**Background**

We build gripper and arm modules for a large manufacturer of teaching robots, and our prices are renegotiated every year. We need a standard-size digital servo: a small actuator that turns its output to the angle asked for by a pulse signal. It drops into brackets and takes horns that are already in use. It is a middle-priced product, so its cost must leave room for yearly reductions.

**Goals**

- Stall torque of 25 kg·cm (2.45 N·m) at 7.4 V, and 0.82 N·m for lasting work.
- Lift 1.25 kg on a 100 mm arm for a few seconds at a time.
- Travel of 180°. Turning it past this by hand, unpowered, must do no harm.
- 60° in 0.13 s, unloaded, at 6.8 V.
- No more than 1° of free play when new.
- Carry full torque through a push rod on a horn of 20 mm or longer.
- Protect itself when the gripper is blocked.

**Constraints**

- 50,000 a year.
- Bracket: opening 41 x 20.5 mm, M4 screws on 48.5 x 10 mm centres. There is room for 31 mm below the bracket's face and 21 mm above it, and 10 mm beyond one end for the lead.
- Mass up to 80 g.
- Output: the standard 25-tooth horn spline, 5.9 mm across, with an M3 screw.
- Supply of 4.8 to 7.4 V, 5 A at most, through a three-way servo plug of 2.54 mm pitch.
- Indoor use, dry, up to 35 °C. It may go limp without power.
- The maker has metal cutting, presses, plastic and rubber moulding, casting, finishing and electronics assembly, in-house or at regular suppliers, and buys standard components from several sources.

# The design

**What the brief comes down to**

The hard case is stall: 2.45 N·m at the output, with a rod on a 20 mm horn pulling sideways with 2.45 / 0.020 = 122 N. The second is heat, because a blocked motor turns all its power into heat in a closed case. Both must be solved in a body that passes a 41 x 20.5 mm opening.

**Torque and speed in a 20 mm wide case**

1. **Motor.** A brushed can of 16 x 21 mm fits the width with a wall of 1.9 mm on each side. It gives 13.2 mN·m behind lead and bridge at 7.4 V, at 4.75 A.
2. **Ratio 278:1.** At an estimated 67% efficiency, 0.0132 x 278 x 0.67 = 2.46 N·m. Unloaded at 6.8 V, 23,400 x 6.8 / 7.4 / 278 = 77 rpm, or 60° in 0.13 s.
3. **Four meshes, not three.** Three would need 6.5:1 on average. With a 10-tooth pinion of module 0.5, that makes the last wheel about 33 mm across. Four meshes of 5.3, 4.17, 3.7 and 3.4 keep the largest wheel to 17.4 mm.
4. **Gears folded onto two pins.** In one line the four centre distances add up to 38.5 mm, which puts the motor outside the case. So the first and third gears share a centre pin, and the second runs on a far pin above the motor. The second wheel becomes a cup that reaches down over a hood, and the motor's pinion runs under that hood.
5. **Last mesh at module 0.5.** The tooth force is 2.45 / 0.0085 = 288 N, or 98 MPa on face width times module (5.9 x 0.5). With the tooth's form counted, I estimate 270 to 295 MPa at the roots of the brass wheels, against a yield of about 310. That is only 5 to 13% below yield, on an estimate, so strength isn't shown: root stress and fatigue at stall have to be worked out. A 12:42 pair of module 0.4 fits the same 10.8 mm centres, but raises the 98 to 124 MPa before the tooth's form is counted.
6. **Brass wheels, steel pinions.** The wheels are C360, which cuts fast. The three inner pinions are 42CrMo4 at 30 HRC, because I estimate 570 MPa in them. Each pinion ends in stub teeth pressed into a broached wheel, so form carries the torque.

**Carrying the horn's side pull**

7. **Two ball bearings, 11.3 mm apart.** An MR126 sits in the cover's boss, and a 618/5 sits inside the output gear on a spigot. The normal tooth force is 318 N. With the rod pulling the worst way for each, the upper bearing takes 89 + 169 = 258 N of its 290 N static rating, and the lower takes 229 + 47 = 276 N of 276 N. That bends the moulded spigot with 276 x 1.5 / 10.6 = 39 MPa; notch, heat and creep have yet to be counted.
8. **Output gear and shaft in one piece.** The weakest section is the groove under the spline, 5.3 mm outside and 3 mm inside, where stall torque gives 93 MPa in shear, against about 180 at yield (0.58 x 310). The rod's bending, the groove's notch and fatigue must still be added.

**Getting the heat out**

9. **Aluminium middle, moulded ends.** At stall the winding makes 4.75² x 1.5 = 34 W, while I estimate that the case sheds 3 W for good. A fully moulded case is cheaper, but 1.3 mm of plastic (0.29 W/mK) over the seat's 520 mm² would cost about 26 K at 3 W. The 6063 sleeve has a curved seat, bored to 16.2 mm. Paste fills the 0.1 mm gap and costs under 1 K; air there would cost over 20 K.
10. **Extruded, not die cast.** The section is constant, so one die forms the walls, screw channels and seat. A casting would need draft through 22 mm and the same boring.
11. **Current control.** The board is to hold the motor under 5 A, cut it to 1.4 A (1.4² x 1.5 = 2.9 W with a cold winding, but 3.9 W at 100 °C, so it must be 1.2 A unless the motor of lower resistance is found) after 2 s without movement, and switch off at 70 °C. A program that hangs can do none of this, so a watchdog outside the controller must keep the bridge on only while it gets pulses, one each time the program has read the current, and switch it off 20 ms after the last. A comparator on the thermistor must also hold the bridge off above 70 °C, without the program. Neither is on the board yet.

**Keeping four axes in line**

12. **One deck carries the feet of all axles.** It is moulded in PA6-GF30, and holds the motor's pilot, the spigot, the centre pin's bush and the far pin. Ribbed tongues, 0.03 mm tight in the gear cover, line up the seats above with those below. The deck lies 2.3 mm down in the sleeve, which gives the wheels height.
13. **Pins of hardened 100Cr6, 1.99 mm.** They are pressed in at the foot and slip into brass bushes in the cover. Each gear stack has 0.15 mm of end play.

**Sensing and wiring**

14. **A potentiometer on the output axis.** It knows the angle at switch-on, which a counter on the motor would not. Its 330° track has no end stops, so it reads 75° beyond each end of travel and comes to no harm when forced round. A coupler with spring jaws takes up play on its flats.
15. **Board beside the motor, under the potentiometer.** Three potentiometer wires and two motor wires have slack, so they can be soldered with the board outside the sleeve. The three-core lead leaves through a rubber grommet.
16. **No brake and no seals**, since the brief allows a limp output and a dry room.

**Making**

- Gear cover, bottom cover, deck: injection moulded. 50,000 a year pays for the tools. The covers' main walls have 1 to 2° of draft outside and 0.6° inside.
- Sleeve: extruded, sawn, milled, bored, anodised.
- Output gear: turned, slot milled, hobbed. The spline is broached into a run-out groove.
- Wheels: turned, broached, then hobbed on an arbor in the broached hole, so that the teeth run true to it.
- Inner pinions: turned, reamed and hobbed from tempered bar, so they need no heat treatment afterwards. The motor pinion is hobbed brass.
- Pins: headed from wire, hardened, ground. Bushes: turned and reamed.
- Coupler: moulded acetal. Grommet: moulded EPDM. Board: two layers of heavy copper.
- Bought, all common types that several firms can quote for: motor, potentiometer, bearings, screws, plug, lead, wires, paste.

**Assembly**

1. Press the wheels on their pinions, the motor pinion on its shaft, the bushes and upper bearing into the cover, and the coupler and lower bearing into the output gear.
2. Press the foot bush and far pin into the deck. Slide the first gear under the hood and press the centre pin through it.
3. Put the motor and the potentiometer in from below. The motor's screws go in from above, the potentiometer's from below. Set the potentiometer to mid-track.
4. Spread paste in the sleeve and lower the deck in.
5. Add the second gear, the output gear and the third gear. Grease them and press on the gear cover.
6. Thread the grommet on the lead and solder the board. Lay it on its ledge, fit the grommet and bottom cover, and drive four 2 x 32 screws from below. They enter the gear cover by 5.8 mm and clamp the whole stack.

For service, the same four screws free the bottom cover and give access to the board.

**Check against the brief**

| Target | Verdict |
|---|---|
| 25 kg·cm at 7.4 V | Not shown: 2.46 N·m by calculation has no margin for the estimated efficiency, which has to be measured |
| 0.82 N·m lasting | Missed in unbroken motion: 0.82 / 2.45 x 4.75 = 1.59 A, 3.8 W with a cold winding and more with a hot one, against about 3 W. Holding still takes less, because the gears' friction helps; to be tested at 35 °C. It needs a motor with the same torque per ampere and 1.18 ohm at most when hot (1.59² x 1.18 = 3.0 W), or about 0.9 ohm cold, as copper gains some 31% from 20 to 100 °C. It costs more, leaves both the 5 A and the load on the brass teeth at stall to the controller's limit, which must then be 4.75 A, and has yet to be found in 16 x 21 mm |
| 1.25 kg at 100 mm | 1.23 N·m, half of stall. It makes about 8.5 W while lifting, so for seconds only; to be tested |
| 180°, harmless beyond | Met mechanically, as nothing stops the shaft; the controller's program sets the limits |
| 60° in 0.13 s | 0.129 s by calculation, with no margin for the gears' drag; to be tested, and if drag uses it up, the motor must be faster |
| 1° free play | About 0.8° estimated, but the spigot alone may be 0.07 mm loose in its bearing. The sum over the limits of all seats and gears has to be worked out, then tested |
| Rod on a 20 mm horn | Missed with a rod set higher than 2 mm below the shaft's end, or pulling at a slant, which can overload both bearings. Square to the horn and at that height, it is at the limit: 276 N of 276 N at the lower bearing; to be tested. At 2.7 mm above the shaft's end, the top of the 21 mm allowed, a square rod loads the upper one with 89 + 219 = 308 N and the lower with 229 + 97 = 326 N. Both need a higher static rating, worked out for the highest and most slanted rod; whether larger ones fit the cover's boss and the output gear's hub must be checked |
| Blocked gripper | Depends on the controller's program; to be tested. If that hung, 34 W could stay on in a case that sheds 3 W, and burn someone or start a fire, so the watchdog, still to be added, must switch the bridge off 20 ms after the program's last pulse; to be tested with the program halted at stall. The thermistor is also to do so through the comparator, but alone it warms too late to save the winding |
| Bracket | Met once mounted: case 40 x 20 mm, 27.7 mm of 31 below the face, 18.3 mm of 21 above, grommet 5 mm of 10 out, 4.4 mm holes on 48.5 x 10 mm. On the way in, the grommet must fold to pass the opening; to be tested |
| 80 g | Met: 68 g |
| Spline, screw, plug | Met: 25 teeth, 5.9 mm across; M3; three ways at 2.54 mm |
| 5 A at most | 4.75 A at stall; a reversal at speed would draw more and relies on the controller's limit; to be tested |
| Cost | Not costed, so room for yearly reductions is open; parts, tools and assembly must be priced before release |

**Weak spots I accept**

- A horn shorter than 20 mm overloads the lower bearing at stall.
- The brass flanks bed in under repeated stalls, so free play grows with use.
- At 5 V it slows to about 0.18 s per 60°.

**Open points**

The model that follows has none of these yet, and each holds up its release:

- the two stronger bearings, and the sum for both with the highest and most slanted rod
- the motor of lower resistance
- the watchdog and the thermistor's comparator

design.py (build123d, millimetres) builds the pieces and their assembly, and ends with product, the parts list, where each made piece names the folder of its shop programs. Its other words: bodies: what moves as one, the first standing still; joins: how the copies of a body hold; joints: a tree, each at 0 in the pose drawn; couples: gears, screws, belts and cables; cables: drawn only; order: each copy with the way it comes from, and how far; show: about six seconds of the product at work; in_place: wound, tied or threaded where it sits; yearly: how many are made in a year; spec: the ratings, loads, sizes and flows of such a product; drives: what moves each axis; tools: tool points with their payload; tolerances: datums, sizes and fits that matter, by piece. Part 1 of 2:

FILE: design.py
"""Standard-size digital servo, 25 kg.cm, 180 degrees: a brushed motor, four spur meshes, a potentiometer and a control board in a three-part case."""
import functools
import math
from collections import namedtuple

from build123d import *


# ---- Case: z = 0 under the bottom cover
CASE_L, CASE_W, CASE_R = 40, 20, 1
HEIGHT = 46
BOTTOM_H, SLEEVE_H = 5.5, 22.2
DECK_Z = BOTTOM_H + SLEEVE_H
DRAFT, INNER_DRAFT = 1, 0.6
LEAD_IN, EDGE_R = 0.3, 0.25
INSIDE_R = 0.4  # where the covers' walls meet roof and floor
SLIP = 0.1  # play of a moulded lip in its seat, a side
SCREW_X, SCREW_Y = 17.7, 7.8
SCREW_D, SCREW_L, SCREW_HEAD_D, SCREW_HEAD_H = 2, 32, 3.5, 1.4
SCREW_CLEAR_D, SCREW_PILOT_D, SCREW_BOSS_D = 2.3, 1.7, 4
CORNERS = [(sx * SCREW_X, sy * SCREW_Y) for sx in (-1, 1) for sy in (-1, 1)]

# ---- Gears: involute, 278:1; backlash comes off each gear's teeth, and the two slow meshes have the stouter 25 degree tooth
Gear = namedtuple("Gear", "module pressure_angle teeth shift tip_d backlash")
MOTOR_PINION, WHEEL_1 = Gear(0.3, 20, 10, 0.4, 3.8, 0.01), Gear(0.3, 20, 53, -0.87, 15.9, 0.04)
PINION_1, WHEEL_2 = Gear(0.3, 20, 12, 0.45, 4.45, 0.015), Gear(0.3, 20, 50, -0.77, 15.1, 0.03)
PINION_2, WHEEL_3 = Gear(0.4, 25, 10, 0.3, 5, 0.02), Gear(0.4, 25, 37, -0.77, 14.9, 0.02)
PINION_3, OUTPUT_WHEEL = Gear(0.5, 25, 10, 0.1, 6.1, 0.025), Gear(0.5, 25, 34, -0.48, 17.4, 0.015)
OUTPUT_X, LAST_CENTRES, MIDDLE_CENTRES, FIRST_CENTRES = -9.7, 10.8, 9.2, 9.3
CENTRE_X = OUTPUT_X + LAST_CENTRES
FAR_X, MOTOR_X = CENTRE_X + MIDDLE_CENTRES, CENTRE_X + FIRST_CENTRES

# A compound gear is a steel pinion, hardened and tempered to 30 HRC, which runs on its harder pin, with its stub teeth pressed into a brass wheel
Stage = namedtuple("Stage", "wheel pinion face length stub_d stub_l pilot_d end_chamfer")
STAGE_1 = Stage(WHEEL_1, PINION_1, face=0.8, length=2.8, stub_d=3.9, stub_l=0.8, pilot_d=3.3, end_chamfer=0.35)
STAGE_2 = Stage(WHEEL_2, PINION_2, face=1.3, length=5.5, stub_d=4.3, stub_l=2, pilot_d=3.45, end_chamfer=0.15)
STAGE_3 = Stage(WHEEL_3, PINION_3, face=3, length=9.35, stub_d=4.8, stub_l=3, pilot_d=4.1, end_chamfer=0.15)
PRESS, STUB_CHAMFER = 0.03, 0.15  # interference across a stub, and its lead-in
CUP_D, CUP_BORE, CUP_GAP = 9.6, 7.6, 0.3  # wheel 2 reaches down over the hood, on which only its pinion bears
MOTOR_PINION_L, MOTOR_PINION_BORE = 2.4, 1.48

# ---- Gear pins: pressed in at the foot, the centre one flush into a bush and the far one down into the hood; their tips slip into the cover's bushes
PIN_BORE, PIN_D, PIN_TAPER, PIN_TAPER_L = 2, 1.99, 0.25, 0.5
CENTRE_PIN_L, FAR_PIN_L = 16.2, 11
PIN_PRESS_BORE = 1.97
BUSH_D, BUSH_L, BUSH_SEAT_D, BUSH_CHAMFER = 5, 2, 4.98, 0.2
BUSH_PROUD, BUSH_FLANGE_D = 0.25, 5.8  # a bush's thrust face stands clear of the moulding; on the foot bush it is a flange
BUSH_KNURL = 0.2  # depth of the knurl, whose crests bite into the moulded seat; drawn plain

# ---- Levels of the gear train, from the gear cover's rim; with all play taken up, gears that pass each other keep 0.2 apart
FLOOR_Z, DECK_T = -2.3, 1.8  # the deck lies sunk in the sleeve
UNIT_FACE_Z = FLOOR_Z - DECK_T  # motor and potentiometer bear here
END_PLAY = 0.05  # three of these on each pin
FOOT_BUSH_TOP = FLOOR_Z + BUSH_PROUD
GEAR_1_Z = FOOT_BUSH_TOP + END_PLAY
GEAR_3_Z = GEAR_1_Z + STAGE_1.length + END_PLAY
GEAR_3_TOP = GEAR_3_Z + STAGE_3.length
UPPER_BUSH_Z = GEAR_3_TOP + END_PLAY
PINION_2_Z = UPPER_BUSH_Z - 2 * END_PLAY - STAGE_2.length
HOOD_TOP, WHEEL_2_Z = PINION_2_Z - END_PLAY, -0.85
CUP_L, CUP_DEPTH = PINION_2_Z + STAGE_2.stub_l - WHEEL_2_Z, PINION_2_Z + CUP_GAP - WHEEL_2_Z
MOTOR_PINION_Z = -2.65
LOWER_BEARING_Z, UPPER_BEARING_Z = -0.8, 10.5

# ---- Ball bearings MR126 and 618/5: each outer ring is pressed in, each inner ring a slip fit
Bearing = namedtuple("Bearing", "bore outside width inner_ring_d")
UPPER_BEARING, LOWER_BEARING = Bearing(6, 12, 3, 7.7), Bearing(5, 11, 3, 6.8)
RING_RELIEF = 0.1  # a shoulder touches one ring only
RING_PLAY, COVER_SEAT_UNDER, RECESS_UNDER = 0.01, 0.03, 0.01  # on a diameter: journal and spigot, the cover's seat, the output gear's recess
SHAFT_FLOAT = 0.1  # under the upper bearing

# ---- Output gear: z = 0 under its hub
OUTPUT_L = HEIGHT - DECK_Z - LOWER_BEARING_Z
HUB_D, HUB_H, OUTPUT_FACE = 13.4, 1.7, 5.9
SHOULDER_D, RELIEF_D = 6.5, 9.6
SHOULDER_Z = UPPER_BEARING_Z - SHAFT_FLOAT - LOWER_BEARING_Z
JOURNAL_TOP = SHOULDER_Z + SHAFT_FLOAT + UPPER_BEARING.width
RUN_OUT_D, RUN_OUT_W, JOURNAL_CHAMFER = 5.3, 0.6, 0.15  # groove into which the spline's broach runs out, under the cover's lip
SPLINE_Z = JOURNAL_TOP + RUN_OUT_W
SPLINE_TEETH, SPLINE_D, SPLINE_ROOT_D, SPLINE_CHAMFER = 25, 5.9, 5.4, 0.55  # the 25T servo horn standard, a V serration
SPLINE_LAND = 0.13  # of the pitch, at tip and root
HORN_THREAD, HORN_THREAD_L, HORN_HOLE_L, HORN_TAP_DRILL = 3, 6, 7.5, 2.5  # M3 for the horn's screw
KEY_L, KEY_W, KEY_H = 9, 3.8, 2  # slot for the coupler
KEY_Z = LOWER_BEARING.width + 2 * RING_RELIEF

# ---- Coupler: two spring jaws hold the flats of the potentiometer's shaft without play, and let it slide along and sideways
KEY_CRUSH = 0.08  # its ends are so tight in the slot
JAW_L, JAW_T, JAW_NIP = 6.2, 0.8, 0.1

# ---- Gear cover: z = 0 at its rim
ROOF_Z, ROOF_W, BOSS_Z = 13.1, 18.6, 14.3
SKIRT = [(-20, 9.9), (-13.6, 12.8), (-3.3, 12.8), (18.8, 8.5), (20, 8.5)]  # the ledge along each side, x and z
ROOF = [(-19.4, 10.4), (-13.8, ROOF_Z), (16, ROOF_Z), (19, 8)]
BOSS_D, BOSS_TAPER, BOSS_ROUND, BOSS_BLEND, SHAFT_HOLE_D = 13.9, 22, 0.6, 0.4, 6.3
LINE_X, LINE_L, LINE_W, LINE_DEPTH = 4.25, 15, 0.2, 0.1
DIMPLE_X, DIMPLE_D, DIMPLE_DEPTH, PIP_D = 5.9, 3, 0.25, 0.9
TAB_SPAN, TAB_T, TAB_ROOT_W, TAB_TIP_W, TAB_R = 54.5, 2.2, 19.8, 19.3, 2
MOUNT_X, MOUNT_Y, MOUNT_D, MOUNT_SLOT = 48.5, 10, 4.4, 2.6  # standard servo mounting, 48.5 x 10
GUSSET_L, GUSSET_H, GUSSET_T = 5.6, 2.9, 0.9
ROOM_L, ROOM_W, ROOM_R, ATTIC_W, COVER_WALL = 37.6, 17.9, 0.8, 16.2, 1.2
PILOT_DEPTH, SEAT_RING_D, BUSH_BOSS_D, RIB_T, MOUTH_CHAMFER = 7, 14.8, 7.6, 0.9, 0.25

# ---- Sleeve: z = 0 at its lower end
SLEEVE_L, SLEEVE_R = 39.6, 1.6
BORE_L, BORE_W = 37.2, 17.4
SEAT_D, SEAT_STOCK, SEAT_WALL, SEAT_OPEN, SECTION_R = 16.2, 0.25, 1.3, 52, 0.4  # bored seat, open over twice that angle; the deck alone locates the motor, and paste fills the gap
REBATE_L, REBATE_W, REBATE_R = 38, 18.4, 1.6
UPPER_REBATE, LOWER_REBATE = 4.2, 3.4

# ---- Deck: z = 0 on the shoulders of its four corner stands, where the gear cover's screw bosses bear
TONGUE_X, TONGUE_Y, TONGUE_H = 13.6, 3.6, 2.4  # two tongues on each stand enter the cover before the pins do
TONGUE_LEAD_IN, TONGUE_LEAD_ANGLE = 0.9, 30
FIT_RIB_D, FIT_RIB_CRUSH = 1.6, 0.03  # a rib on each tongue is tight in the cover, which puts the seats of all three axles in line
BEAD_D, BEAD_L, BEAD_CRUSH = 1, 1.1, 0.08  # the case screws crush a bead under each stand on the sleeve's ledge
SCREW_NOTCH_D = 2.6
GATE_POCKET_W, GATE_POCKET_DEPTH = 5, 0.5  # in the edge at the motor's end: what is left of the gate stays clear of the sleeve
MOTOR_PILOT_D, MOTOR_SCREW_Y, MOTOR_SCREW_HOLE, POST_D = 6.02, 5, 1.8, 3.8
WELL_D, WELL_DEPTH = 3.6, 0.5  # for the heads of the motor's screws
HOOD_D, HOOD_BORE, HOOD_CEILING, HOOD_ROOF, HOOD_HEAD_D, HOOD_SOCKET = 7, 4.5, 0.1, 0.8, 5.2, 3.5
HOOD_FOOT_D, HOOD_FOOT_H = 9.4, 0.9
WHEEL_ROOM = 0.25  # round a wheel's tips
WHEEL_1_ROOM = WHEEL_1.tip_d / 2 + WHEEL_ROOM
SPIGOT_SHOULDER_D, SPIGOT_BORE, SPIGOT_RIB_L, SPIGOT_RIB_H = 6.4, 3, 7, 1.2
SPIGOT_TOP = LOWER_BEARING_Z + LOWER_BEARING.width - 0.1
POT_WALL, POT_SCREW_Y, POT_PILOT_D, POT_PILOT_DEPTH = 1, 6.25, 1.45, 5.3
POT_PROUD = 0.2  # the potentiometer stands out of its pocket, so that the screws clamp it

# ---- What the gears' centres are held to: bands on the moulded seats' diameters, and zones for the axes of seats and teeth
SEAT_BAND, BEARING_SEAT_BAND, SPIGOT_BAND = [-0.04, 0.04], [-0.05, 0.05], [-0.06, 0.02]
SEAT_ZONE, GEAR_ZONE = 0.11, 0.02

# ---- Bottom cover
STEP_X, STEP_Y, STEP_H, STEP_DRAFT = 15.6, 5.6, 1.5, 10
FLOOR_T, LIP_T, LIP_GAP = 1.3, 0.8, 6.4
MOTOR_ROOM_D, MOTOR_ROOM_Z, TAG_ROOM_D, TAG_ROOM_DEPTH = 16.5, 2.3, 14, 0.3
NOTCH_W, NOTCH_H = 5.4, 3  # for the grommet

# ---- Grommet: x = 0 at the case's end face, z = 0 on the lead
GROMMET_OUT, GROMMET_W, GROMMET_H, GROMMET_R = 5, 6.4, 3, 0.7
NECK_SQUEEZE, LEAD_GRIP = 0.3, 0.3  # its neck is so much larger than the notch, and its slot so much tighter than the lead
COLLAR_T, COLLAR_OVER, FLANGE_T, FLANGE_W, FLANGE_UP, FLANGE_DOWN = 1.2, 1, 1.4, 8.4, 2.9, 2.3  # outside and inside the wall
SLEEVE_WALL_X = (CASE_L - REBATE_L) / 2
NECK_L = SLEEVE_WALL_X + 2 * SLIP + LIP_T
LEAD_Z = BOTTOM_H - NOTCH_H / 2
CORE_D = 1.3

# ---- Board: z = 0 under it
BOARD_T, BOARD_PLAY, BOARD_END_X, BOARD_BAY_D = 1, 0.15, 3.6, 18
BOARD_Z = BOTTOM_H + LOWER_REBATE - BOARD_T
BOARD_FLOAT = 0.2  # between it and the bottom cover's lip
LIP_TOP = BOARD_Z + BOARD_T / 2
WIRE_PITCH = 2.2
POT_WIRE_D, POT_LOOP_X, MOTOR_WIRE_D, MOTOR_LOOP_X = 0.7, -3.5, 1.1, -3.5
LEAD_PADS = [(-12.7, k * WIRE_PITCH) for k in (-1, 0, 1)]  # signal, plus, ground
POT_PADS = [(-16.6, k * WIRE_PITCH) for k in (-1, 0, 1)]  # ground, wiper, 3.3 V
MOTOR_PADS = [(0.2, k * 5.8) for k in (-1, 1)]

# ---- Motor and potentiometer, bought units of the usual sizes: z = 0 at their mounting faces
MOTOR_D, MOTOR_L, MOTOR_BOSS_D, MOTOR_BOSS_H, MOTOR_SHAFT_D = 16, 21, 6, 1.3, 1.5
MOTOR_REAR_BOSS_H, MOTOR_WALL, ARMATURE_D, ARMATURE_L = 1, 2.6, 10.5, 13
MOTOR_THREAD, MOTOR_THREAD_L, MOTOR_SCREW_L, MOTOR_HEAD_D, MOTOR_HEAD_H = 1.6, 2.9, 3, 3.2, 1.3
TAG_W, TAG_T, TAG_L, MOTOR_TAG_Y = 1.4, 0.4, 1.1, 5.8
POT_L, POT_W, POT_H, POT_BUSH_D, POT_BUSH_H = 10, 9, 4.5, 4, 1.2
POT_SHAFT_D, POT_FLATS, POT_TAG_X = 2.6, 1.6, -3.8
POT_WIPER_D, POT_WIPER_Z, POT_WIPER_T, POT_END_PLAY = 7, -1.7, 1.2, 0.2
POT_SCREW_D, POT_SCREW_L, POT_HEAD_D, POT_HEAD_H, POT_WASHER_D, POT_WASHER_T = 1.7, 5, 3, 1, 4.5, 0.4

# ---- Plug: the JR servo plug, three sockets for 0.64 square pins at 2.54; x = 0 where the lead enters
PLUG_L, PLUG_W, PLUG_T, PLUG_KEY, PLUG_PITCH = 14, 8, 2.6, 0.6, 2.54
CONTACT_L, CONTACT_W, CONTACT_PIN, PLUG_NOSE, PLUG_MOUTH = 11, 1.7, 0.64, 0.8, 1
PLUG_PLACE = Location((-50, 10.2, 7), (36, -20, 16))

# ---- The coiled lead: x, y, z of its middle core, and the degrees that the ribbon twists on the way there
COIL = [
    (-30.8, -1.2, 3, -15), (-40.3, -4.5, 3, -3), (-49.7, -6.4, 3.1, -3), (-58, -7.9, 4, -3), (-65.5, -5.9, 4.3, -20),
    (-68.8, 0.8, 3.6, 0), (-66.1, 7.6, 4.5, 1), (-58, 14.8, 5.6, 25), (-48, 19.7, 2.9, -27), (-38.6, 17.6, 3.8, -29),
    (-32.8, 11.4, 4.4, -3), (-34.2, 5.7, 4.6, -11), (-40.9, 2.5, 4.8, -8), (-52.7, -1.3, 5.7, 18), (-61.8, -8.9, 8, 13),
    (-69, -6.6, 6.9, 1), (-70.2, 0.8, 6.1, 9), (-66.8, 9.5, 5.5, 12), (-59.7, 16.7, 5.7, -10), (-51.1, 20.8, 6.2, -17),
    (-41.8, 18.5, 7.5, -3), (-37.1, 13.2, 7.5, -3), (-37.3, 5.6, 8.1, -15), (-42.1, 1.7, 9, -6), (-52.1, -1.6, 10, 16),
    (-60.5, -7.1, 12.4, 6), (-66.3, -9.5, 11.6, -5), (-71.4, -7.4, 6.5, 12), (-70.5, -5.2, 2.5, -4), (-66.9, -4, 0.8, -4),
    (-62.7, -3.9, 2.2, -1), (-60.8, -3, 7, -1), (-62.2, 0.3, 10.5, -9), (-65.2, 7.2, 10, -66), (-67.4, 13.1, 6.3, -44),
    (-65.6, 15.2, 3.2, 1), (-61.5, 15, 1.8, 3), (-55.2, 11.4, 5, -7),
]


def involute(angle):
    return math.tan(angle) - angle


def polar(radius, angle):
    return radius * math.cos(angle), radius * math.sin(angle)


def root_d(gear):
    return gear.module * (gear.teeth - 2.5 + 2 * gear.shift)


def half_tooth(gear, radius):
    """Half the angle that a tooth takes up at that radius."""
    pressure = math.radians(gear.pressure_angle)
    base = gear.module * gear.teeth / 2 * math.cos(pressure)
    at_pitch = (math.pi / 2 + 2 * gear.shift * math.tan(pressure) - gear.backlash / gear.module) / gear.teeth
    return at_pitch + involute(pressure) - involute(math.acos(min(1, base / radius)))


@functools.cache
def toothed(gear, inner_d=None, outer_d=None):
    """The outline of a spur gear with a tooth on +x, between two diameters: root and tip, unless others are given."""
    inner, outer = (inner_d or root_d(gear)) / 2, (outer_d or gear.tip_d) / 2
    base = gear.module * gear.teeth / 2 * math.cos(math.radians(gear.pressure_angle))
    start = base if base > inner + 0.05 else inner
    radii = [start + (outer - start) * share for share in (0, 0.15, 0.4, 0.7, 1)]
    rise, fall = ([polar(r, side * half_tooth(gear, r)) for r in radii] for side in (-1, 1))
    foot = half_tooth(gear, inner)
    with BuildLine() as tooth:
        Spline(rise)
        RadiusArc(rise[-1], fall[-1], -outer)
        Spline(fall)
        RadiusArc(polar(inner, foot), polar(inner, 2 * math.pi / gear.teeth - foot), -inner)
        if start > inner:
            Line(polar(inner, -foot), rise[0])
            Line(fall[0], polar(inner, foot))
    with BuildSketch() as outline:
        make_face([edge.rotate(Axis.Z, 360 * k / gear.teeth) for k in range(gear.teeth) for edge in tooth.edges()])
    return outline.sketch


def meshed(turn, gear, mate, toward):
    """The angle at which mate stands when it lies in the direction toward from gear, which stands at turn."""
    return toward + 180 - 180 / mate.teeth - (turn - toward) * gear.teeth / mate.teeth


def level(z):
    return Plane.XY.offset(z)


def turned(points, x=0):
    """A solid of revolution about an upright axis at x, from radius and z."""
    with BuildPart() as solid:
        with BuildSketch(Plane.XZ):
            Polygon(*[(x + r, z) for r, z in points], align=None)
        revolve(axis=Axis((x, 0, 0), (0, 0, 1)))
    return solid.part


def seat(d, mouth, floor, x=0, lead_in=LEAD_IN):
    """A round hole from z = mouth to z = floor, with a lead-in."""
    inward = math.copysign(lead_in, floor - mouth)
    return turned([(0, mouth), (d / 2 + lead_in, mouth), (d / 2, mouth + inward), (d / 2, floor), (0, floor)], x)


def under(line, drop=0):
    """All that lies under a line of x and z, across the case; drop lowers the line by that much, square to itself."""
    with BuildPart() as solid:
        with BuildSketch(Plane.XZ):
            Polygon((line[0][0], -5), (line[-1][0], -5), *line[::-1], align=None)
            if drop:
                offset(amount=-drop, kind=Kind.INTERSECTION)
        extrude(amount=CASE_W, both=True)
    return solid.part


def prolonged(line, by=3):
    """A line of x and z whose first and last stretches run on."""
    first, last = (Vector(end) + (Vector(end) - Vector(inner)).normalized() * by for end, inner in (line[:2], line[::-1][:2]))
    return [(first.X, first.Y), *line[1:-1], (last.X, last.Y)]


def drafted(length, width, radius, z0, z1, draft):
    """A block with round corners that narrows from z0 to z1."""
    with BuildPart() as solid:
        with BuildSketch(level(z0)):
            RectangleRounded(length, width, radius)
        extrude(amount=z1 - z0, taper=draft)
    return solid.part


def lip_block(length, width, radius, z0, z1):
    """The outside of a lip that stands on z0, with a lead-in at its top."""
    with BuildPart() as solid:
        add(drafted(length - 2 * SLIP, width - 2 * SLIP, radius, z0, z1, 0))
        chamfer(solid.edges().group_by(Axis.Z)[-1], LEAD_IN)
    return solid.part


def post(d, x, y, z0, z1, draft=INNER_DRAFT):
    """A round boss or core pin that is d across at z0 and narrows toward z1."""
    top = d / 2 - abs(z1 - z0) * math.tan(math.radians(draft))
    return Pos(x, y) * turned([(0, z0), (d / 2, z0), (top, z1), (0, z1)])


def corner_blocks(grow=0):
    """The plan of the four screw bosses, each filled out to its corner."""
    with BuildSketch() as plan:
        with Locations(*[(x + math.copysign(SCREW_BOSS_D / 2, x), y + math.copysign(SCREW_BOSS_D / 2, y)) for x, y in CORNERS]):
            RectangleRounded(2 * (SCREW_BOSS_D + grow), 2 * (SCREW_BOSS_D + grow), SCREW_BOSS_D / 2 - 0.1 + grow)
    return plan.sketch


@functools.cache
def gear_room():
    """The inside of the gear cover, with its bearing seat, bush seats and screw pilots."""
    ceiling = ROOF_Z - COVER_WALL
    bearing_top, boss_z = UPPER_BEARING_Z + UPPER_BEARING.width, UPPER_BUSH_Z + BUSH_PROUD
    with BuildPart() as room:
        for length, width, line in ((ROOM_L, ROOM_W, SKIRT[:-1]), (ROOM_L - 1, ATTIC_W, ROOF)):
            with BuildPart() as hollow:
                add(drafted(length, width, ROOM_R, 0, ROOF_Z, INNER_DRAFT) & under(prolonged(line), COVER_WALL))
                fillet([e for e in hollow.edges() if e.bounding_box().min.Z > TAB_T], INSIDE_R)
        add(drafted(ROOM_L + 2 * MOUTH_CHAMFER, ROOM_W + 2 * MOUTH_CHAMFER, ROOM_R + MOUTH_CHAMFER, 0, 2 * MOUTH_CHAMFER, 45))
        # Screw bosses
        extrude(corner_blocks(), amount=ROOF_Z, taper=-INNER_DRAFT, mode=Mode.SUBTRACT)
        # Bearing ring, bush bosses and the ribs that tie them together
        add(post(SEAT_RING_D, OUTPUT_X, 0, ROOF_Z, UPPER_BEARING_Z), mode=Mode.SUBTRACT)
        add([post(BUSH_BOSS_D, x, 0, ROOF_Z, boss_z) for x in (CENTRE_X, FAR_X)], mode=Mode.SUBTRACT)
        with BuildSketch(level(ceiling - COVER_WALL)):
            with Locations(((OUTPUT_X + FAR_X) / 2, 0)):
                Rectangle(FAR_X - OUTPUT_X, RIB_T)
            with Locations((OUTPUT_X, 0), (CENTRE_X, 0)):
                Rectangle(RIB_T, ATTIC_W)
        extrude(amount=2 * COVER_WALL, mode=Mode.SUBTRACT)
        add(seat(UPPER_BEARING.outside - COVER_SEAT_UNDER, UPPER_BEARING_Z, bearing_top, OUTPUT_X))
        add(post(UPPER_BEARING.outside - 1.6, OUTPUT_X, 0, bearing_top, bearing_top + RING_RELIEF, 0))
        add([seat(BUSH_SEAT_D, boss_z, UPPER_BUSH_Z + BUSH_L, x) for x in (CENTRE_X, FAR_X)])
        add([Pos(x, y) * seat(SCREW_PILOT_D, 0, PILOT_DEPTH) for x, y in CORNERS])
    return room.part


@functools.cache
def make_gear_cover():
    with BuildPart() as cover:
        # Skirt, and the narrower roof that stands inside it
        add(drafted(CASE_L, CASE_W, CASE_R, 0, ROOF_Z, DRAFT) & under(SKIRT))
        fillet([e for e in cover.edges() if e.bounding_box().min.Z > TAB_T], EDGE_R)
        with BuildPart() as roof:
            add(drafted(CASE_L, ROOF_W, CASE_R / 2, SKIRT[-1][1] - 1, ROOF_Z + 1, 2 * DRAFT) & under(ROOF))
            fillet([e for e in roof.edges() if e.bounding_box().max.Z > ROOF_Z - 0.1], EDGE_R)
        # Boss round the shaft: a cone that runs out on the slope
        with BuildSketch(Plane.XZ) as boss:
            flare = (BOSS_Z - SKIRT[0][1]) * math.tan(math.radians(BOSS_TAPER))
            Polygon((OUTPUT_X, SKIRT[0][1]), (OUTPUT_X + BOSS_D / 2 + flare, SKIRT[0][1]), (OUTPUT_X + BOSS_D / 2, BOSS_Z), (OUTPUT_X, BOSS_Z), align=None)
            fillet(boss.vertices().group_by(Axis.Y)[-1].sort_by(Axis.X)[-1], BOSS_ROUND)
        revolve(axis=Axis((OUTPUT_X, 0, 0), (0, 0, 1)))
        cone = cover.faces().filter_by(GeomType.CONE).sort_by(Axis.Z)[-1]
        fillet([e for e in cone.edges() if (e @ 0.5).Z < ROOF_Z + 0.1 and e.geom_type != GeomType.LINE], BOSS_BLEND)
        # Mounting tabs with slotted holes and rounded upper edges
        with BuildPart() as tabs:
            with BuildSketch() as plan:
                half = [(CASE_L / 2 - CASE_R, TAB_ROOT_W / 2), (TAB_SPAN / 2, TAB_TIP_W / 2), (TAB_SPAN / 2, -TAB_TIP_W / 2), (CASE_L / 2 - CASE_R, -TAB_ROOT_W / 2)]
                Polygon(*half[::-1], align=None)
                fillet(plan.vertices().group_by(Axis.X)[-1], TAB_R)
                with Locations((MOUNT_X / 2, MOUNT_Y / 2), (MOUNT_X / 2, -MOUNT_Y / 2)):
                    Circle(MOUNT_D / 2, mode=Mode.SUBTRACT)
                    Rectangle(TAB_SPAN - MOUNT_X, MOUNT_SLOT, align=(Align.MIN, Align.CENTER), mode=Mode.SUBTRACT)
            extrude(amount=TAB_T)
            fillet([e for e in tabs.edges().group_by(Axis.Z)[-1] if e.center().X > CASE_L / 2], EDGE_R)
            mirror(about=Plane.YZ)
        with BuildSketch(Plane.XZ):
            root = CASE_L / 2 - 0.4
            Polygon((root, TAB_T), (CASE_L / 2 + GUSSET_L, TAB_T), (root, TAB_T + GUSSET_H + 0.2), align=None)
            mirror(about=Plane.YZ)
        extrude(amount=GUSSET_T / 2, both=True)
        # Cross line and dimple on the roof
        with Locations((LINE_X, 0, ROOF_Z)):
            Box(LINE_W, LINE_L, 2 * LINE_DEPTH, mode=Mode.SUBTRACT)
        with BuildSketch(Plane.XZ):
            with BuildLine():
                floor = ROOF_Z - DIMPLE_DEPTH
                TangentArc((DIMPLE_X + PIP_D / 2, floor), (DIMPLE_X + DIMPLE_D / 2, ROOF_Z), tangent=(1, 0))
                Polyline((DIMPLE_X + DIMPLE_D / 2, ROOF_Z), (DIMPLE_X + PIP_D / 3, ROOF_Z), (DIMPLE_X + PIP_D / 2, floor))
            make_face()
        revolve(axis=Axis((DIMPLE_X, 0, 0), (0, 0, 1)), mode=Mode.SUBTRACT)
        add(gear_room(), mode=Mode.SUBTRACT)
        add(post(SHAFT_HOLE_D, OUTPUT_X, 0, UPPER_BEARING_Z, BOSS_Z, 0), mode=Mode.SUBTRACT)
    return cover.part


@functools.cache
def sleeve_section():
    """The extruded section: a tube with a channel for each screw and a curved seat for the motor."""
    with BuildSketch() as motor_seat:
        with Locations((MOTOR_X, 0)):
            Circle(SEAT_D / 2 + SEAT_WALL)
            Circle(SEAT_D / 2 - SEAT_STOCK, mode=Mode.SUBTRACT)
            Polygon((0, 0), *[polar(CASE_W, math.radians(side * SEAT_OPEN)) for side in (-1, 1)], align=None, mode=Mode.SUBTRACT)
    with BuildSketch() as hollow:
        Rectangle(BORE_L, BORE_W)
        with Locations(*CORNERS):
            Circle(SCREW_CLEAR_D / 2)
        add(motor_seat.sketch, mode=Mode.SUBTRACT)
        fillet([v for v in hollow.vertices() if 0 < v.X < SCREW_X - 1 and math.hypot(v.X - MOTOR_X, v.Y) < SEAT_D / 2 + SEAT_WALL + 0.01], SECTION_R)
    with BuildSketch() as section:
        RectangleRounded(SLEEVE_L, CASE_W, SLEEVE_R)
        add(hollow.sketch, mode=Mode.SUBTRACT)
    return section.sketch


def make_sleeve():
    with BuildPart() as sleeve:
        extrude(sleeve_section(), amount=SLEEVE_H)
        add(seat(SEAT_D, SLEEVE_H - UPPER_REBATE, 0, MOTOR_X), mode=Mode.SUBTRACT)
        # Rebates for the board with the bottom cover's lip, and for the deck
        add(drafted(REBATE_L, REBATE_W, REBATE_R, 0, LOWER_REBATE, 0), mode=Mode.SUBTRACT)
        add(drafted(REBATE_L, REBATE_W, REBATE_R, SLEEVE_H - UPPER_REBATE, SLEEVE_H, 0), mode=Mode.SUBTRACT)
        add(drafted(REBATE_L + 2 * LEAD_IN, REBATE_W + 2 * LEAD_IN, REBATE_R + LEAD_IN, SLEEVE_H, SLEEVE_H - LEAD_IN, 45), mode=Mode.SUBTRACT)
    return sleeve.part


@functools.cache
def pinion_room():
    """The motor's pilot bore and the room of its pinion under the hood, open toward gear 1."""
    with BuildPart() as room:
        add(post(MOTOR_PILOT_D, MOTOR_X, 0, UNIT_FACE_Z, HOOD_CEILING, 0))
        split(bisect_by=Plane.YZ.offset(CENTRE_X + WHEEL_1_ROOM), keep=Keep.BOTTOM)
        add(seat(MOTOR_PILOT_D, UNIT_FACE_Z, UNIT_FACE_Z + MOTOR_BOSS_H + 0.2, MOTOR_X))
        add(post(HOOD_BORE, MOTOR_X, 0, UNIT_FACE_Z, HOOD_CEILING, 0))
    return room.part


def bush_seat():
    return seat(BUSH_SEAT_D, FLOOR_Z, UNIT_FACE_Z, CENTRE_X, BUSH_CHAMFER)


def screw_wells():
    return [post(WELL_D, MOTOR_X, side * MOTOR_SCREW_Y, FLOOR_Z - WELL_DEPTH, HOOD_TOP, 0) for side in (-1, 1)]


def spigot_bore():
    """The way of the potentiometer's shaft."""
    return post(SPIGOT_BORE, OUTPUT_X, 0, UNIT_FACE_Z, SPIGOT_TOP)


def deck_outline():
    with BuildSketch() as outline:
        RectangleRounded(REBATE_L - 2 * SLIP, REBATE_W - 2 * SLIP, REBATE_R)
        add(screw_notches(), mode=Mode.SUBTRACT)
        with Locations((REBATE_L / 2 - SLIP, 0)):
            RectangleRounded(2 * GATE_POCKET_DEPTH, GATE_POCKET_W, INSIDE_R, mode=Mode.SUBTRACT)
    return outline.sketch


def corner_stands():
    """The deck's four stands, each with a shoulder for the cover's screw boss and two ribbed tongues beside it."""
    length, width, straight = ROOM_L - 2 * SLIP, ROOM_W - 2 * SLIP, TONGUE_H - TONGUE_LEAD_IN
    boss_x, boss_y, rib_r = SCREW_X - SCREW_BOSS_D / 2 - 2 * SLIP, SCREW_Y - SCREW_BOSS_D / 2 - 2 * SLIP, FIT_RIB_D / 2
    rib_out = FIT_RIB_CRUSH - rib_r
    with BuildPart() as stands:
        add(drafted(length, width, ROOM_R, 0, straight, 0))
        add(drafted(length, width, ROOM_R, straight, TONGUE_H, TONGUE_LEAD_ANGLE))
        rib = turned([(0, 0), (rib_r, 0), (rib_r, straight - LEAD_IN), (rib_r - 2 * SLIP, straight), (0, straight)])
        for along, across in ((TONGUE_X + boss_x, ROOM_W + 2 * rib_out), (ROOM_L + 2 * rib_out, TONGUE_Y + boss_y)):
            with GridLocations(along, across, 2, 2):
                add(rib)
        with Locations(*[(math.copysign(boss_x + SCREW_BOSS_D, x), math.copysign(boss_y + SCREW_BOSS_D, y), TONGUE_H / 2) for x, y in CORNERS]):
            Box(2 * SCREW_BOSS_D, 2 * SCREW_BOSS_D, TONGUE_H, mode=Mode.SUBTRACT)
        extrude(deck_outline(), amount=FLOOR_Z)
        # Room for the gears
        add(drafted(2 * TONGUE_X, 2 * CASE_W, CASE_R, TONGUE_H, FLOOR_Z, INNER_DRAFT), mode=Mode.SUBTRACT)
        add(drafted(2 * CASE_L, 2 * TONGUE_Y, CASE_R, TONGUE_H, FLOOR_Z, INNER_DRAFT), mode=Mode.SUBTRACT)
        add([post(wheel.tip_d + 2 * WHEEL_ROOM, x, 0, TONGUE_H, FLOOR_Z) for wheel, x in ((OUTPUT_WHEEL, OUTPUT_X), (WHEEL_2, FAR_X))], mode=Mode.SUBTRACT)
    return stands.part


@functools.cache
def make_deck():
    pot_floor = UNIT_FACE_Z - POT_H + POT_PROUD
    with BuildPart() as deck:
        extrude(level(FLOOR_Z) * deck_outline(), amount=-DECK_T)
        add(corner_stands())
        # Spigot of the lower bearing, with its shoulder and ribs
        with BuildSketch(level(FLOOR_Z)):
            with Locations((OUTPUT_X, 0)):
                Circle(SPIGOT_SHOULDER_D / 2)
            with Locations((CENTRE_X, 0)):
                Rectangle(2 * WHEEL_1_ROOM, CASE_W, mode=Mode.SUBTRACT)
        extrude(amount=LOWER_BEARING_Z - FLOOR_Z)
        with BuildSketch(level(FLOOR_Z)):
            with Locations((OUTPUT_X, 0)):
                with PolarLocations(0, 3, start_angle=90, angular_range=180, endpoint=True):
                    Rectangle(SPIGOT_RIB_L, RIB_T, align=(Align.MIN, Align.CENTER))
        extrude(amount=SPIGOT_RIB_H)
        spigot = (LOWER_BEARING.bore - RING_PLAY) / 2
        add(turned([(0, FLOOR_Z), (spigot, FLOOR_Z), (spigot, SPIGOT_TOP - LEAD_IN), (spigot - LEAD_IN, SPIGOT_TOP), (0, SPIGOT_TOP)], OUTPUT_X))
        # Hood over the motor pinion, with its foot, and the head that carries the far pin
        with BuildPart():
            add(post(HOOD_D, FAR_X, 0, FLOOR_Z, HOOD_CEILING + HOOD_ROOF))
            add(post(HOOD_FOOT_D, FAR_X, 0, FLOOR_Z, FLOOR_Z + HOOD_FOOT_H, 0))
            split(bisect_by=Plane.YZ.offset(CENTRE_X + WHEEL_1_ROOM))
        add(post(HOOD_HEAD_D, FAR_X, 0, HOOD_CEILING, HOOD_TOP))
        # Underneath: the beads, and a pocket that keys the potentiometer, with a screw post on each side
        with BuildSketch(Plane.XZ.offset(REBATE_W / 2 - SLIP)):
            with Locations(*[(side * (TONGUE_X + BEAD_D), BEAD_D / 2 - UPPER_REBATE - BEAD_CRUSH) for side in (-1, 1)]):
                Circle(BEAD_D / 2)
        mirror(extrude(amount=-BEAD_L), about=Plane.XZ)
        with BuildSketch(level(pot_floor)):
            with Locations((OUTPUT_X, 0)):
                RectangleRounded(POT_L + 2 * POT_WALL + 0.3, POT_W + 2 * POT_WALL + 0.3, POT_WALL)
                SlotCenterToCenter(2 * POT_SCREW_Y, POST_D, rotation=90)
                Rectangle(POT_L + 0.3, POT_W + 0.3, mode=Mode.SUBTRACT)
        extrude(amount=UNIT_FACE_Z - pot_floor, taper=-INNER_DRAFT)
        add([Pos(0, side * POT_SCREW_Y) * seat(POT_PILOT_D, pot_floor, pot_floor + POT_PILOT_DEPTH, OUTPUT_X, LEAD_IN / 2) for side in (-1, 1)], mode=Mode.SUBTRACT)
        add(pinion_room(), mode=Mode.SUBTRACT)
        add([post(MOTOR_SCREW_HOLE, MOTOR_X, side * MOTOR_SCREW_Y, UNIT_FACE_Z, FLOOR_Z, 0) for side in (-1, 1)], mode=Mode.SUBTRACT)
        add(screw_wells(), mode=Mode.SUBTRACT)
        add(seat(PIN_PRESS_BORE, HOOD_TOP, HOOD_TOP - HOOD_SOCKET, FAR_X), mode=Mode.SUBTRACT)
        add(bush_seat(), mode=Mode.SUBTRACT)
        add(seat(POT_BUSH_D + SLIP, UNIT_FACE_Z, UNIT_FACE_Z + POT_BUSH_H + 0.1, OUTPUT_X), mode=Mode.SUBTRACT)
        add(spigot_bore(), mode=Mode.SUBTRACT)
    return deck.part


def screw_notches():
    """The plan of the corner notches that let the case screws pass deck and board."""
    with BuildSketch() as plan:
        with Locations(*[(x + math.copysign(SCREW_NOTCH_D / 2, x), y + math.copysign(SCREW_NOTCH_D / 2, y)) for x, y in CORNERS]):
            RectangleRounded(2 * SCREW_NOTCH_D, 2 * SCREW_NOTCH_D, SCREW_NOTCH_D / 2)
    return plan.sketch


@functools.cache
def bottom_core():
    """The inside of the bottom cover, its screw holes and the grommet's notch."""
    inside_l, inside_w = REBATE_L - 2 * (SLIP + LIP_T), REBATE_W - 2 * (SLIP + LIP_T)
    with BuildPart() as room:
        add(drafted(inside_l, inside_w, ROOM_R, LIP_TOP, FLOOR_T, INNER_DRAFT))
        fillet(room.edges().group_by(Axis.Z)[0], INSIDE_R)
        add(post(MOTOR_ROOM_D, MOTOR_X, 0, LIP_TOP, FLOOR_T))
        # Screw bosses, and the wall behind each corner step
        extrude(level(LIP_TOP) * corner_blocks(), amount=-LIP_TOP, taper=-INNER_DRAFT, mode=Mode.SUBTRACT)
        extrude(level(FLOOR_T) * corner_blocks(FLOOR_T - 0.2), amount=STEP_H - 0.1, mode=Mode.SUBTRACT)
        add([post(SCREW_CLEAR_D, x, y, BOTTOM_H, STEP_H) for x, y in CORNERS])
        # Room for the motor's end and for its tags
        add(post(MOTOR_ROOM_D, MOTOR_X, 0, LIP_TOP, MOTOR_ROOM_Z))
        add(post(TAG_ROOM_D, MOTOR_X, 0, FLOOR_T, FLOOR_T - TAG_ROOM_DEPTH, 45))
        # The grommet's notch, with a lead-in at the rim
        with BuildSketch(Plane.YZ.offset(-CASE_L / 2)):
            side = [(NOTCH_W / 2, BOTTOM_H - NOTCH_H), (NOTCH_W / 2, BOTTOM_H - LEAD_IN), (NOTCH_W / 2 + LEAD_IN, BOTTOM_H), (NOTCH_W / 2 + LEAD_IN, LIP_TOP)]
            Polygon(*side, *[(-y, z) for y, z in side[::-1]], align=None)
        extrude(amount=NECK_L + FLANGE_T)
    return room.part


@functools.cache
def make_bottom_cover():
    with BuildPart() as cover:
        add(drafted(CASE_L, CASE_W, CASE_R, BOTTOM_H, 0, DRAFT))
        fillet(cover.edges().group_by(Axis.Z)[0], EDGE_R)
        # Lip that enters the sleeve: it keeps the board under the ledge, steps up behind the board's end, and leaves room for the motor
        add(lip_block(REBATE_L, REBATE_W, REBATE_R, BOTTOM_H, LIP_TOP))
        with Locations((BOARD_END_X + BOARD_FLOAT, 0, BOTTOM_H)):
            Box(CASE_L, CASE_W, CASE_W, align=(Align.MAX, Align.CENTER, Align.MIN), mode=Mode.SUBTRACT)
        add(lip_block(REBATE_L, REBATE_W, REBATE_R, BOTTOM_H, BOARD_Z - BOARD_FLOAT))
        with BuildSketch(level(BOTTOM_H)):
            add(corner_blocks(0.3))
            with Locations((MOTOR_X, 0)):
                Rectangle(CASE_W, LIP_GAP, align=(Align.MIN, Align.CENTER))
        extrude(amount=LIP_TOP - BOTTOM_H, mode=Mode.SUBTRACT)
        add(bottom_core(), mode=Mode.SUBTRACT)
        # Corner steps for the screw heads
        with BuildSketch():
            with Locations(*[(math.copysign(CASE_L / 2, x), math.copysign(CASE_W / 2, y)) for x, y in CORNERS]):
                RectangleRounded(CASE_L - 2 * STEP_X, CASE_W - 2 * STEP_Y, CASE_R)
        extrude(amount=STEP_H, taper=STEP_DRAFT, mode=Mode.SUBTRACT)
    return cover.part


def lead_way():
    """The slot through the grommet that grips the three cores."""
    with BuildPart() as way:
        with BuildSketch(Plane.YZ.offset(-GROMMET_OUT)):
            SlotCenterToCenter(2 * CORE_D, CORE_D - LEAD_GRIP)
        extrude(amount=GROMMET_OUT + NECK_L + FLANGE_T)
    return way.part


def make_grommet():
    with BuildPart() as grommet:
        with Locations((-GROMMET_OUT / 2, 0)):
            Box(GROMMET_OUT, GROMMET_W, GROMMET_H)
        fillet([e for e in grommet.edges() if e.center().X < -0.1], GROMMET_R)
        # Collar outside the wall, neck, and flange inside
        with BuildSketch(Plane.YZ):
            RectangleRounded(GROMMET_W + 2 * COLLAR_OVER, GROMMET_H + 2 * COLLAR_OVER, GROMMET_R)
        extrude(amount=-COLLAR_T)
        Box(NECK_L, NOTCH_W + NECK_SQUEEZE, NOTCH_H + NECK_SQUEEZE, align=(Align.MIN, Align.CENTER, Align.CENTER))
        with Locations((NECK_L, 0, -FLANGE_DOWN)):
            Box(FLANGE_T, FLANGE_W, FLANGE_DOWN + FLANGE_UP, align=(Align.MIN, Align.CENTER, Align.MIN))
        # Tooth that fills the gap in the lip, and bears on the sleeve's wall
        with Locations((NECK_L, 0)):
            Box(NECK_L - SLEEVE_WALL_X - SLIP, NOTCH_W - 2 * SLIP, FLANGE_UP, align=(Align.MAX, Align.CENTER, Align.MIN))
        add(lead_way(), mode=Mode.SUBTRACT)
    return grommet.part


def spline_corners():
    """Radius and angle of each corner of the serration, from the tip of the tooth on +x onward."""
    pitch, tip, root = 2 * math.pi / SPLINE_TEETH, SPLINE_D / 2, SPLINE_ROOT_D / 2
    tooth = [(tip, SPLINE_LAND / 2), (root, (1 - SPLINE_LAND) / 2), (root, (1 + SPLINE_LAND) / 2), (tip, 1 - SPLINE_LAND / 2)]
    return [(radius, (k + share) * pitch) for k in range(SPLINE_TEETH) for radius, share in tooth]


def make_output_gear():
    journal, tip, neck = (UPPER_BEARING.bore - RING_PLAY) / 2, SPLINE_D / 2, RUN_OUT_D / 2
    with BuildPart() as gear:
        add(turned([(0, 0), (HUB_D / 2, 0), (HUB_D / 2, HUB_H), (SHOULDER_D / 2, HUB_H), (SHOULDER_D / 2, SHOULDER_Z), (journal, SHOULDER_Z), (journal, JOURNAL_TOP - JOURNAL_CHAMFER),
                    (journal - JOURNAL_CHAMFER, JOURNAL_TOP), (neck, JOURNAL_TOP), (neck, SPLINE_Z), (0, SPLINE_Z)]))
        extrude(level(HUB_H) * toothed(OUTPUT_WHEEL), amount=OUTPUT_FACE)
        with BuildSketch(level(SPLINE_Z)):
            Polygon(*[polar(*corner) for corner in spline_corners()], align=None)
        extrude(amount=OUTPUT_L - SPLINE_Z)
        add(turned([(tip - SPLINE_CHAMFER, OUTPUT_L), (tip + SPLINE_CHAMFER, OUTPUT_L - 2 * SPLINE_CHAMFER), (tip + SPLINE_CHAMFER, OUTPUT_L)]), mode=Mode.SUBTRACT)
        # Tapped hole for the horn's screw
        add(seat(HORN_THREAD, OUTPUT_L, OUTPUT_L - HORN_THREAD_L, lead_in=0.2), mode=Mode.SUBTRACT)
        add(turned([(0, OUTPUT_L), (HORN_TAP_DRILL / 2, OUTPUT_L), (HORN_TAP_DRILL / 2, OUTPUT_L - HORN_HOLE_L), (0, OUTPUT_L - HORN_HOLE_L - 0.3 * HORN_TAP_DRILL)]), mode=Mode.SUBTRACT)
        # Seat of the lower bearing, and the slot that keys the coupler
        add(seat(LOWER_BEARING.outside - RECESS_UNDER, 0, LOWER_BEARING.width), mode=Mode.SUBTRACT)
        add(post(RELIEF_D, 0, 0, 0, KEY_Z, 0), mode=Mode.SUBTRACT)
        with BuildSketch(level(KEY_Z)):
            SlotOverall(KEY_L, KEY_W)
        extrude(amount=KEY_H, mode=Mode.SUBTRACT)
    return gear.part


def stub_hole(stage):
    """The broached hole of a wheel: the pinion's stub teeth, a little smaller across their lands."""
    return toothed(stage.pinion, stage.pilot_d, stage.stub_d - PRESS)


def flat_wheel(stage):
    with BuildPart() as wheel:
        extrude(toothed(stage.wheel), amount=stage.face)
        extrude(stub_hole(stage), amount=stage.face, mode=Mode.SUBTRACT)
    return wheel.part


def stub_pinion(stage):
    """A pinion with z = 0 at the end of its stub."""
    with BuildPart() as pinion:
        extrude(toothed(stage.pinion), amount=stage.length)
        stub, tip, outside, lead = stage.stub_d / 2, stage.pinion.tip_d / 2, stage.pinion.tip_d, stage.end_chamfer
        add(turned([(stub - STUB_CHAMFER, 0), (outside, 0), (outside, stage.stub_l), (stub, stage.stub_l), (stub, STUB_CHAMFER)]), mode=Mode.SUBTRACT)
        add(turned([(tip - lead, stage.length), (tip + lead, stage.length - 2 * lead), (tip + lead, stage.length)]), mode=Mode.SUBTRACT)
        Hole(PIN_BORE / 2)
    return pinion.part


def make_wheel_1():
    return flat_wheel(STAGE_1)


def make_wheel_2():
    with BuildPart() as wheel:
        extrude(toothed(WHEEL_2), amount=STAGE_2.face)
        Cylinder(CUP_D / 2, CUP_L, align=(Align.CENTER, Align.CENTER, Align.MIN))
        Cylinder(CUP_BORE / 2, CUP_DEPTH, align=(Align.CENTER, Align.CENTER, Align.MIN), mode=Mode.SUBTRACT)
        extrude(stub_hole(STAGE_2), amount=CUP_L, mode=Mode.SUBTRACT)
    return wheel.part


def make_wheel_3():
    return flat_wheel(STAGE_3)


def make_pinion_1():
    return stub_pinion(STAGE_1)


def make_pinion_2():
    return stub_pinion(STAGE_2)


def make_pinion_3():
    return stub_pinion(STAGE_3)


def make_motor_pinion():
    with BuildPart() as pinion:
        extrude(toothed(MOTOR_PINION), amount=MOTOR_PINION_L)
        Hole(MOTOR_PINION_BORE / 2)
    return pinion.part


def gear_pin(length):
    with BuildPart() as pin:
        r, nose = PIN_D / 2, PIN_D / 2 - PIN_TAPER
        add(turned([(0, 0), (nose, 0), (r, PIN_TAPER_L), (r, length - PIN_TAPER_L), (nose, length), (0, length)]))
    return pin.part


def make_centre_pin():
    return gear_pin(CENTRE_PIN_L)


def make_far_pin():
    return gear_pin(FAR_PIN_L)


def pin_bush(bore, flange_d=None):
    """z = 0 at its thrust face, where the bore is countersunk for the pin."""
    with BuildPart() as bush:
        Cylinder(BUSH_D / 2, BUSH_L, align=(Align.CENTER, Align.CENTER, Align.MIN))
        chamfer(bush.edges().filter_by(GeomType.CIRCLE).sort_by(Axis.Z)[-1], BUSH_CHAMFER)
        if flange_d:
            Cylinder(flange_d / 2, BUSH_PROUD, align=(Align.CENTER, Align.CENTER, Align.MIN))
        add(seat(bore, 0, BUSH_L), mode=Mode.SUBTRACT)
    return bush.part


def make_bush():
    return pin_bush(PIN_BORE)


def make_foot_bush():
    return pin_bush(PIN_PRESS_BORE, BUSH_FLANGE_D)


def flatted(d, flats):
    with BuildSketch() as section:
        Circle(d / 2)
        Rectangle(2 * d, flats, mode=Mode.INTERSECT)
    return section.sketch


def coupler_hole():
    """The window between the jaws, with a lead-in."""
    gap = POT_FLATS - JAW_NIP
    with BuildPart() as hole:
        add(drafted(JAW_L, gap, LEAD_IN, 0, KEY_H, 0))
        add(drafted(JAW_L + 2 * LEAD_IN, gap + 2 * LEAD_IN, 2 * LEAD_IN, 0, LEAD_IN + SLIP, 45))
    return hole.part


def make_coupler():
    with BuildPart() as coupler:
        with BuildSketch():
            SlotOverall(KEY_L + KEY_CRUSH, KEY_W + KEY_CRUSH)
        extrude(amount=KEY_H)
        chamfer(coupler.edges().group_by(Axis.Z)[-1], LEAD_IN)
        # Waist, into which the jaws give
        with BuildSketch():
            with GridLocations(0, POT_FLATS - JAW_NIP + 2 * JAW_T + KEY_W, 1, 2):
                RectangleRounded(JAW_L - JAW_T, KEY_W, JAW_T)
        extrude(amount=KEY_H, mode=Mode.SUBTRACT)
        add(coupler_hole(), mode=Mode.SUBTRACT)
    return coupler.part


def board_outline():
    with BuildSketch() as outline:
        Rectangle(REBATE_L - 2 * BOARD_PLAY, REBATE_W - 2 * BOARD_PLAY)
        add(screw_notches(), mode=Mode.SUBTRACT)
        with Locations((BOARD_END_X, 0)):
            Rectangle(CASE_L, CASE_W, align=(Align.MIN, Align.CENTER), mode=Mode.SUBTRACT)
        with Locations((MOTOR_X, 0)):
            Circle(BOARD_BAY_D / 2, mode=Mode.SUBTRACT)
    return outline.sketch


def make_board():
    with BuildPart() as board:
        extrude(board_outline(), amount=BOARD_T)
    return board.part

# ---- Bought parts


def make_motor_can():
    """Can with its magnets, end cap and two solder tags."""
    with BuildPart() as can:
        outside, boss, rear = MOTOR_D / 2, MOTOR_BOSS_D / 2, -MOTOR_L - MOTOR_REAR_BOSS_H
        add(turned([(0, MOTOR_BOSS_H), (boss - 0.2, MOTOR_BOSS_H), (boss, MOTOR_BOSS_H - 0.2), (boss, 0), (outside - 0.5, 0), (outside, -0.5), (outside, -MOTOR_L), (boss, -MOTOR_L), (boss, rear), (0, rear)]))
        add(post(MOTOR_D - 2 * MOTOR_WALL, 0, 0, -MOTOR_THREAD_L - 0.3, 1 - MOTOR_L, 0), mode=Mode.SUBTRACT)
        add(post(MOTOR_SHAFT_D + 0.04, 0, 0, MOTOR_BOSS_H, rear + 0.4, 0), mode=Mode.SUBTRACT)
        add([post(MOTOR_THREAD, 0, side * MOTOR_SCREW_Y, 0, -MOTOR_THREAD_L, 0) for side in (-1, 1)], mode=Mode.SUBTRACT)
        with Locations(*[(0, side * MOTOR_TAG_Y, -MOTOR_L - TAG_L / 2) for side in (-1, 1)]):
            Box(TAG_T, TAG_W, TAG_L)
    return can.part


def make_motor_rotor():
    """Shaft, armature and commutator."""
    top, shaft, iron = MOTOR_PINION_Z + MOTOR_PINION_L - UNIT_FACE_Z, MOTOR_SHAFT_D / 2, -MOTOR_THREAD_L - 0.5
    with BuildPart() as rotor:
        add(turned([(0, top), (shaft, top), (shaft, iron), (ARMATURE_D / 2, iron), (ARMATURE_D / 2, iron - ARMATURE_L), (2, iron - ARMATURE_L), (2, 1.1 - MOTOR_L), (shaft, 1.1 - MOTOR_L), (shaft, -MOTOR_L - 0.5), (0, -MOTOR_L - 0.5)]))
    return rotor.part


def make_paste():
    """The film of heat-conducting paste between the motor and its seat; z = 0 at the sleeve's lower end."""
    with BuildPart() as paste:
        with BuildSketch(Plane.XZ.rotated((0, 0, SEAT_OPEN))):
            with Locations((MOTOR_D / 2, LOWER_REBATE)):
                Rectangle((SEAT_D - MOTOR_D) / 2, SLEEVE_H - LOWER_REBATE - UPPER_REBATE - 2 * LEAD_IN, align=Align.MIN)
        revolve(axis=Axis.Z, revolution_arc=360 - 2 * SEAT_OPEN)
    return paste.part


def make_pot_body():
    with BuildPart() as body:
        Box(POT_L, POT_W, POT_H, align=(Align.CENTER, Align.CENTER, Align.MAX))
        add(post(POT_BUSH_D, 0, 0, 0, POT_BUSH_H, 0))
        add(post(POT_WIPER_D + 0.4, 0, 0, POT_WIPER_Z + POT_END_PLAY, POT_WIPER_Z - POT_WIPER_T - POT_END_PLAY, 0), mode=Mode.SUBTRACT)
        add(post(POT_SHAFT_D + 0.06, 0, 0, POT_BUSH_H, POT_WIPER_Z, 0), mode=Mode.SUBTRACT)
        with Locations(*[(POT_TAG_X, k * WIRE_PITCH, -POT_H - TAG_L / 2) for k in (-1, 0, 1)]):
            Box(TAG_T, TAG_W, TAG_L)
    return body.part


def make_pot_shaft():
    """Wiper disc, and the shaft with two flats and a chamfered tip."""
    flats_from, disc = LOWER_BEARING_Z + KEY_Z - UNIT_FACE_Z - POT_END_PLAY, POT_WIPER_Z - POT_WIPER_T
    with BuildPart() as shaft:
        add(turned([(0, flats_from), (POT_SHAFT_D / 2, flats_from), (POT_SHAFT_D / 2, POT_WIPER_Z), (POT_WIPER_D / 2, POT_WIPER_Z), (POT_WIPER_D / 2, disc), (0, disc)]))
        extrude(level(flats_from) * flatted(POT_SHAFT_D, POT_FLATS), amount=KEY_H)
        chamfer(shaft.edges().group_by(Axis.Z)[-1], LEAD_IN)
    return shaft.part


def bearing_ring(bore, outside, width):
    with BuildPart() as ring:
        Cylinder(outside / 2, width, align=(Align.CENTER, Align.CENTER, Align.MIN))
        Hole(bore / 2)
        chamfer(ring.edges().filter_by(GeomType.CIRCLE), 0.08)
    return ring.part


def make_inner_ring(bearing):
    return bearing_ring(bearing.bore, bearing.inner_ring_d, bearing.width)


def make_outer_ring(bearing):
    return bearing_ring(bearing.inner_ring_d + 0.06, bearing.outside, bearing.width)


def pan_screw(d, length, head_d, head_h, point, washer=None):
    """A cross-recessed pan head screw, z = 0 under its head; washer: diameter and thickness of a collar."""
    with BuildPart() as screw:
        Cylinder(head_d / 2, head_h, align=(Align.CENTER, Align.CENTER, Align.MIN))
        fillet(screw.edges().sort_by(Axis.Z)[-1], head_h * 0.55)
        if washer:
            Cylinder(washer[0] / 2, washer[1], align=(Align.CENTER, Align.CENTER, Align.MIN))
        add(turned([(0, 0), (d / 2, 0), (d / 2, point - length), (d * 0.35, -length), (0, -length)]))
        with BuildSketch(Plane.XZ):
            Polygon((-head_d * 0.27, head_h), (-0.2, head_h * 0.25), (0.2, head_h * 0.25), (head_d * 0.27, head_h), align=None)
        slit = extrude(amount=d / 9, both=True, mode=Mode.PRIVATE)
        add([slit, slit.rotate(Axis.Z, 90)], mode=Mode.SUBTRACT)
    return screw.part


def make_case_screw():
    return pan_screw(SCREW_D, SCREW_L, SCREW_HEAD_D, SCREW_HEAD_H, point=0.5)


def make_motor_screw():
    return pan_screw(MOTOR_THREAD, MOTOR_SCREW_L, MOTOR_HEAD_D, MOTOR_HEAD_H, point=0.2)


def make_pot_screw():
    return pan_screw(POT_SCREW_D, POT_SCREW_L, POT_HEAD_D, POT_HEAD_H + POT_WASHER_T, point=0.5, washer=(POT_WASHER_D, POT_WASHER_T))


def make_plug():
    with BuildPart() as plug:
        Box(PLUG_L, PLUG_W, PLUG_T, align=(Align.MIN, Align.CENTER, Align.CENTER))
        chamfer(plug.edges().filter_by(Axis.X).group_by(Axis.Z)[0], PLUG_KEY)
        with BuildSketch(Plane.YZ):
            with GridLocations(PLUG_PITCH, 0, 3, 1):
                Rectangle(CONTACT_W, CONTACT_W)
        extrude(amount=PLUG_L - PLUG_NOSE, mode=Mode.SUBTRACT)
        with BuildSketch(Plane.YZ.offset(PLUG_L)):
            with GridLocations(PLUG_PITCH, 0, 3, 1):
                Rectangle(PLUG_MOUTH + 0.5, PLUG_MOUTH + 0.5)
        extrude(amount=-PLUG_NOSE, taper=20, mode=Mode.SUBTRACT)
        # Windows for the contacts' lances
        with Locations(*[(PLUG_L / 2, k * PLUG_PITCH, -PLUG_T / 2) for k in (-1, 0, 1)]):
            Box(3, 1.2, 1, mode=Mode.SUBTRACT)
    return plug.part


def make_contact():
    """Crimp socket, x = 0 at its nose."""
    with BuildPart() as contact:
        Box(CONTACT_L, CONTACT_W, CONTACT_W, align=(Align.MAX, Align.CENTER, Align.CENTER))
        Box(CONTACT_L * 0.6, CONTACT_PIN, CONTACT_PIN, align=(Align.MAX, Align.CENTER, Align.CENTER), mode=Mode.SUBTRACT)
    return contact.part


# ---- Wires


def lead_core(k):
    """The way of one core from its pad to its contact: k = -1 signal, 0 plus, 1 ground."""
    mouth = Vector(-CASE_L / 2 - GROMMET_OUT, 0, LEAD_Z)
    way = [((*LEAD_PADS[k + 1], BOARD_Z), (0, 0, -1)), ((-CASE_L / 2 + NECK_L + FLANGE_T, k * CORE_D, LEAD_Z), (-1, 0, 0)), (mouth + (0, k * CORE_D, 0), (-1, 0, 0))]
    spine, across = [mouth, *(Vector(row[:3]) for row in COIL), PLUG_PLACE.position], Vector(0, 1, 0)
    for before, here, after, row in zip(spine, spine[1:], spine[2:], COIL):
        heading = ((here - before).normalized() + (after - here).normalized()).normalized()
        across = (across - heading * across.dot(heading)).normalized().rotate(Axis((0, 0, 0), heading), row[3])
        way.append((here + across * (k * CORE_D), heading))
    way += [((PLUG_PLACE * Pos(x, k * PLUG_PITCH)).position, Plane(PLUG_PLACE).x_dir) for x in (0, PLUG_L - PLUG_NOSE - CONTACT_L)]
    return way
